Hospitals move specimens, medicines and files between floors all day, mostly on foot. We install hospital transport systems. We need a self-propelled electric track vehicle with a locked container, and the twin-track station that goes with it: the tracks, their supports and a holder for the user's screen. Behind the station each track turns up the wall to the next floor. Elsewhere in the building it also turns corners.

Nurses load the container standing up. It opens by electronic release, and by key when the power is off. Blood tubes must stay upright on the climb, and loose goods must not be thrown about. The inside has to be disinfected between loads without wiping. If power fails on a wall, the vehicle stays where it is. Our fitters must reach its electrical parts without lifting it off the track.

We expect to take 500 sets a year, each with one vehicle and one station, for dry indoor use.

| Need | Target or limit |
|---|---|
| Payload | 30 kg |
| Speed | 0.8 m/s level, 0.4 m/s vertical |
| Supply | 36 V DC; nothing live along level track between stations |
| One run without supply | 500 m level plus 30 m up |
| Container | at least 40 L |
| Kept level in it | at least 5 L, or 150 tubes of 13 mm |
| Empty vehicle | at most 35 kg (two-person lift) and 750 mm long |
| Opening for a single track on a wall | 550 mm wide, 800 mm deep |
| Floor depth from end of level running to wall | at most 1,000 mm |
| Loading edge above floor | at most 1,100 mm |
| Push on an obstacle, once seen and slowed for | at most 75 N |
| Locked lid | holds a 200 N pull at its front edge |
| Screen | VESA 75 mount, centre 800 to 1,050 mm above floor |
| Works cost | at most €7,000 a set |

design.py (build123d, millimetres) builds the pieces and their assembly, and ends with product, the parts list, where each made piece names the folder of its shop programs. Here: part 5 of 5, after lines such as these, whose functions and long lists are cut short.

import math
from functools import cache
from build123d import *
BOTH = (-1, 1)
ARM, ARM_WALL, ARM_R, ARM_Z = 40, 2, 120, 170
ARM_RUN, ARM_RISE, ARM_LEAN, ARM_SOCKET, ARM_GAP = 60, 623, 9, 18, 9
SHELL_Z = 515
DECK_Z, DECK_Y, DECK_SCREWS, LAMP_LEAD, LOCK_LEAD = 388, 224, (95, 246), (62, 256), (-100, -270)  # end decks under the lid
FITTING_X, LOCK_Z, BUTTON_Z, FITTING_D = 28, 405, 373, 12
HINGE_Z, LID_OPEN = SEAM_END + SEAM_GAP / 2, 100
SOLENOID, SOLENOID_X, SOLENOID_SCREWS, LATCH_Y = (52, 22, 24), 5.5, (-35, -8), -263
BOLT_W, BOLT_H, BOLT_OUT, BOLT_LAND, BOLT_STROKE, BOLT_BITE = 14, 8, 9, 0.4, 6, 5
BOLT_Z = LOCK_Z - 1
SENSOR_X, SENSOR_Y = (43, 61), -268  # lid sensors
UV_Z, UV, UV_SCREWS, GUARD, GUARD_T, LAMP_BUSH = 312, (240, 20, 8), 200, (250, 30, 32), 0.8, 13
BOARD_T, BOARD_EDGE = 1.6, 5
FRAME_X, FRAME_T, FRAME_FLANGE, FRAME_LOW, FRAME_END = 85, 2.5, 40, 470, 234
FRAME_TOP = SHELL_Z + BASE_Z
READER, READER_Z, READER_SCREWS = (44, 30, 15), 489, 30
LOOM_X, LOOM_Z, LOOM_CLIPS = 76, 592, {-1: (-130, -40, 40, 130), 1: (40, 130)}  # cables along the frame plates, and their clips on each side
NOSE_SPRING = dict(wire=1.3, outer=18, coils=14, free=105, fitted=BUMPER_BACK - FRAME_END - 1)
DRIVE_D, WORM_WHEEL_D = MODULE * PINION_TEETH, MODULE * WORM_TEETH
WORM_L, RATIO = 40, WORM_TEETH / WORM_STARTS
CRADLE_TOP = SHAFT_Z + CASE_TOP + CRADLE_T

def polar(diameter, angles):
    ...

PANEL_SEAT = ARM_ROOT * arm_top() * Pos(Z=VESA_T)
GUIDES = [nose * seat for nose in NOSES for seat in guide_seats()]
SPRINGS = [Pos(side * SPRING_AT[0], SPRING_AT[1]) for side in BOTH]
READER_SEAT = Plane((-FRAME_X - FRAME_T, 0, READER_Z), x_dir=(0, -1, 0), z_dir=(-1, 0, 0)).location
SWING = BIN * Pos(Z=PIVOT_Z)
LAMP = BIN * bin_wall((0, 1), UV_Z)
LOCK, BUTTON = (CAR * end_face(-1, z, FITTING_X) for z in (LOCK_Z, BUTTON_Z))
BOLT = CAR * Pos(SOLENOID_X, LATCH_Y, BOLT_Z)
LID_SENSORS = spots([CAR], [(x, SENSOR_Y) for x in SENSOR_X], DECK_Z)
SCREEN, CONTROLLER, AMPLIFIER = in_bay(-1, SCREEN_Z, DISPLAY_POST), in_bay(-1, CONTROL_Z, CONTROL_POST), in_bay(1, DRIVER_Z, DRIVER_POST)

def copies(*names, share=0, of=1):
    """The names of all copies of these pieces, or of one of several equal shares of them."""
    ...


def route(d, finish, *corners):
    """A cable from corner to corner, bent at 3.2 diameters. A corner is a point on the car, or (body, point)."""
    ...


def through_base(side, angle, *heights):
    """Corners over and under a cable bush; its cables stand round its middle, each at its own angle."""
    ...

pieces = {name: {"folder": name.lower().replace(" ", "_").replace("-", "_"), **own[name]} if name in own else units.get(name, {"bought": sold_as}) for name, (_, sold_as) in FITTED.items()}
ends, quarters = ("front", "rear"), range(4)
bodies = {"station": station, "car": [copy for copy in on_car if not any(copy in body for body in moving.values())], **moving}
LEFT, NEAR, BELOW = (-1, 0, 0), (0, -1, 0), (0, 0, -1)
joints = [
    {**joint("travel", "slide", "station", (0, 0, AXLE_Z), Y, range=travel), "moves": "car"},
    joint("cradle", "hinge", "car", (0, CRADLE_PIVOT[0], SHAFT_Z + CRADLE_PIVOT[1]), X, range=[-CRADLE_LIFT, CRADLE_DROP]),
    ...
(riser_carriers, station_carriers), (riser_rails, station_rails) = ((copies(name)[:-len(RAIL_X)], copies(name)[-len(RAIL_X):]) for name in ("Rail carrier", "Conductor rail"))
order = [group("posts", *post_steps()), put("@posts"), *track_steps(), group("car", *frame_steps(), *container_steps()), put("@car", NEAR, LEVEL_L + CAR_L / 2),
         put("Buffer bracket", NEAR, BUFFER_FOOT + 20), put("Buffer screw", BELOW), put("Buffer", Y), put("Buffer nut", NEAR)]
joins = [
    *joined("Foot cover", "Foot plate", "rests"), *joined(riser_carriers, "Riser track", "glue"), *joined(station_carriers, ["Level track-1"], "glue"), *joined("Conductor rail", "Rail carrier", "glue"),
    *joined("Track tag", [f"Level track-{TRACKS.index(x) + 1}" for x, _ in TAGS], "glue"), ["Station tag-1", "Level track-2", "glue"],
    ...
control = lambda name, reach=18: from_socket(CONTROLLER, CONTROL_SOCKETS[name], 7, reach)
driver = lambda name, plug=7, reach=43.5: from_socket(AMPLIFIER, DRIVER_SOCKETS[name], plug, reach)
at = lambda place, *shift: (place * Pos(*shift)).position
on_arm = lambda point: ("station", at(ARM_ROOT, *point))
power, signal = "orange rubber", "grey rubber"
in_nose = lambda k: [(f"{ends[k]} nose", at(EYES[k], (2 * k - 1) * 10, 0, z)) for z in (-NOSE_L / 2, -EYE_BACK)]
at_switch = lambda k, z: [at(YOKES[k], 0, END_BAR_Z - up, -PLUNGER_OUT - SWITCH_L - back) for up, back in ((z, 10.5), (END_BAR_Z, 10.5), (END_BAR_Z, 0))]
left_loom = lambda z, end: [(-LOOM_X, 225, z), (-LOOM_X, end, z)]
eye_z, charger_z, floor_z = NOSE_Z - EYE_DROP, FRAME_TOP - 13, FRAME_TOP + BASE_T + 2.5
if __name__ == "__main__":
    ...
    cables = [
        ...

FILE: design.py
        route(3, signal, *driver("rear bumper"), (-116, 274, 735), *through_base(-1, -120, 670, 570), (-100, 225, 570), *at_switch(1, 570)),
        route(3, signal, *driver("front sensor", 7, 48), (-120, 279, 730), *through_base(-1, 60, 670, LOOM_Z + 1.5), *left_loom(LOOM_Z + 1.5, -190), (-10, -190, LOOM_Z + 1.5), (-10, -190, eye_z), *in_nose(0)),
        route(3, signal, *driver("front bumper", 7, 48), (-124, 276, 745), *through_base(-1, -60, 670, LOOM_Z - 1.5), *left_loom(LOOM_Z - 1.5, -213.5), *at_switch(0, LOOM_Z - 1.5)),
        route(3, signal, *driver("reader"), (-128, 274, 760), *through_base(-1, 0, 670, 590), (-99, 190, READER_Z), at(READER_SEAT, -READER[0] / 2, 0, 11.5)),
        route(3, signal, *control("display"), (64, -272, 750), (50, -240, 765), (50, -240, 800), at(SCREEN, 50, -18, 0)),
        route(3, signal, *control("stop"), (92, -272, 850), (92, -245, 888), (FITTING_X, -245, 888), at(BUTTON, 0, 0, -18)),
        *[route(3, signal, *control(name), (side * 79, -272, 750), (side * 84, -235, 775), (side * 84, -235, 869), (x, -235, 869), at(sensor, 0, 0, -34), at(sensor, 0, 0, -22.5))
          for name, side, x, sensor in zip(("interlock", "lid"), BOTH, SENSOR_X, LID_SENSORS)],
        route(3, power, *control("lock"), (*LOCK_LEAD, 850), (*LOCK_LEAD, SHELL_Z + BOLT_Z), at(BOLT, -SOLENOID[0], LOCK_LEAD[1] - LATCH_Y, 0)),
        route(4, power, *driver("lamp", 7, LAMP_LEAD[1] - AMPLIFIER.position.Y - BOARD_T), (*LAMP_LEAD, LAMP.position.Z), at(LAMP, LAMP_LEAD[0], 0, GUARD_T)),
        route(4, signal, *map(on_arm, [(-ARM_SOCKET, 0, 8 - ARM / 2), (-ARM_SOCKET, 0, 2), *[(-ARM_RUN - x, 0, ARM_R + z) for x, z in polar(2 * ARM_R, (-90, -63, -36, -ARM_LEAN))]]), ("station", PANEL_SEAT.position)),
    ]

    product = {
        "name": "Hospital track vehicle, 30 kg, at a twin-track station",
        "yearly": 500,
        "pieces": pieces, "bodies": bodies, "joins": joins, "joints": joints, "order": order,
        "stops": [{"joint": "lid", "at": LID_OPEN, "between": ["Moving leaf-1", "Fixed leaf-1"]}],
        "couples": [{"follows": "drive shaft", "drive": "travel", "ratio": -math.degrees(2 / DRIVE_D), "between": ["Drive tyre-1", "Level track-1"], "friction": True},
                    {"follows": "rotor", "drive": "drive shaft", "ratio": RATIO, "between": ["Worm shaft-1", "Worm wheel-1"], "unit": True}],
        "followers": [{"joint": "cradle", "between": ["Drive tyre-1", "Level track-1", "Track bend-1"], "toward": 1},
                      *[{"joint": f"{end} axle", "between": [f"Guide roller-{4 * k + 1}", "Level track-1"], "pushed": True} for k, end in enumerate(ends)],
                      *[{"joint": f"shoe {k + 1}", "between": [f"Collector shoe-{k + 1}", rail], "toward": -1} for k, rail in enumerate(station_rails)],
                      *[{"joint": f"{end} plunger", "between": [f"Switch plunger-{k + 1}", f"Nose yoke-{k + 1}"], "toward": 1} for k, end in enumerate(ends)]],
        "springs": [*[{"copy": copy, "from": ["cradle", (at * Pos(Z=CRADLE_TOP)).position], "to": ["car", (at * Pos(Z=FRAME_TOP - FRAME_T)).position]} for copy, at in zip(copies("Cradle spring"), SPRINGS)],
                    *[{"copy": f"Nose spring-{k + 1}", "from": [f"{ends[k // 2]} nose", at.position], "to": ["car", (at * Pos(Z=NOSE_SPRING["fitted"])).position]} for k, at in enumerate(GUIDES)]],
        # 2.4 N m through 15:1 at 80% (lead angle 11.3 deg, friction 0.045) is 29 N m, or 720 N at the 80 mm wheel and pinion; the driver's 32 A give 950 N,
        # and 770 N from rest. The loaded car asks 675 N on a riser. The brake holds three times its weight there, through the worm.
        "drives": [{"joint": "travel", "by": ["Motor stator-1", "Motor rotor-1"], "rated": 720, "peak": 950, "speed": 800, "brake": True},
                   {"joint": "bolt", "by": ["Solenoid-1", "Lock bolt-1"], "rated": 12, "peak": 12, "speed": 100, "brake": False}],
        "tools": [{"on": "Liner-1", "at": SWING.position, "payload_kg": 30}],
        "carries": [{"on": ["Liner-1"], "newtons": 300}, *[{"on": [copy], "newtons": 300, "way": NEAR} for copy in copies("Retaining board", "Front bulkhead")]],  # on the level, and on a riser with and without a board
        "cables": cables,
        "show": [{"move": {"travel": -800}, "seconds": 1.5}, {"move": {"travel": 240}, "seconds": 1.8}, {"move": {"travel": 0}, "seconds": 0.6},
                 {"move": {"bolt": BOLT_STROKE}, "seconds": 0.4}, {"move": {"lid": 90}, "seconds": 1}, {"move": {"basket": 30}, "seconds": 0.5}, {"move": {"basket": 0}, "seconds": 0.5},
                 {"move": {"lid": 0}, "seconds": 1}, {"move": {"bolt": 0}, "seconds": 0.4}],
        "stands": False, "mounted": copies("Foot plate"),  # the wall brackets are anchored too; all anchors belong to the building, and are left out
        "spec": {"grams": 118000, "volts": 36, "mates": [["Screen plate-1", "VESA 75"]]},  # the mass is an estimate: 20 kg for the empty car, and 98 kg for the tracks, posts, arm and screen drawn with it
    }
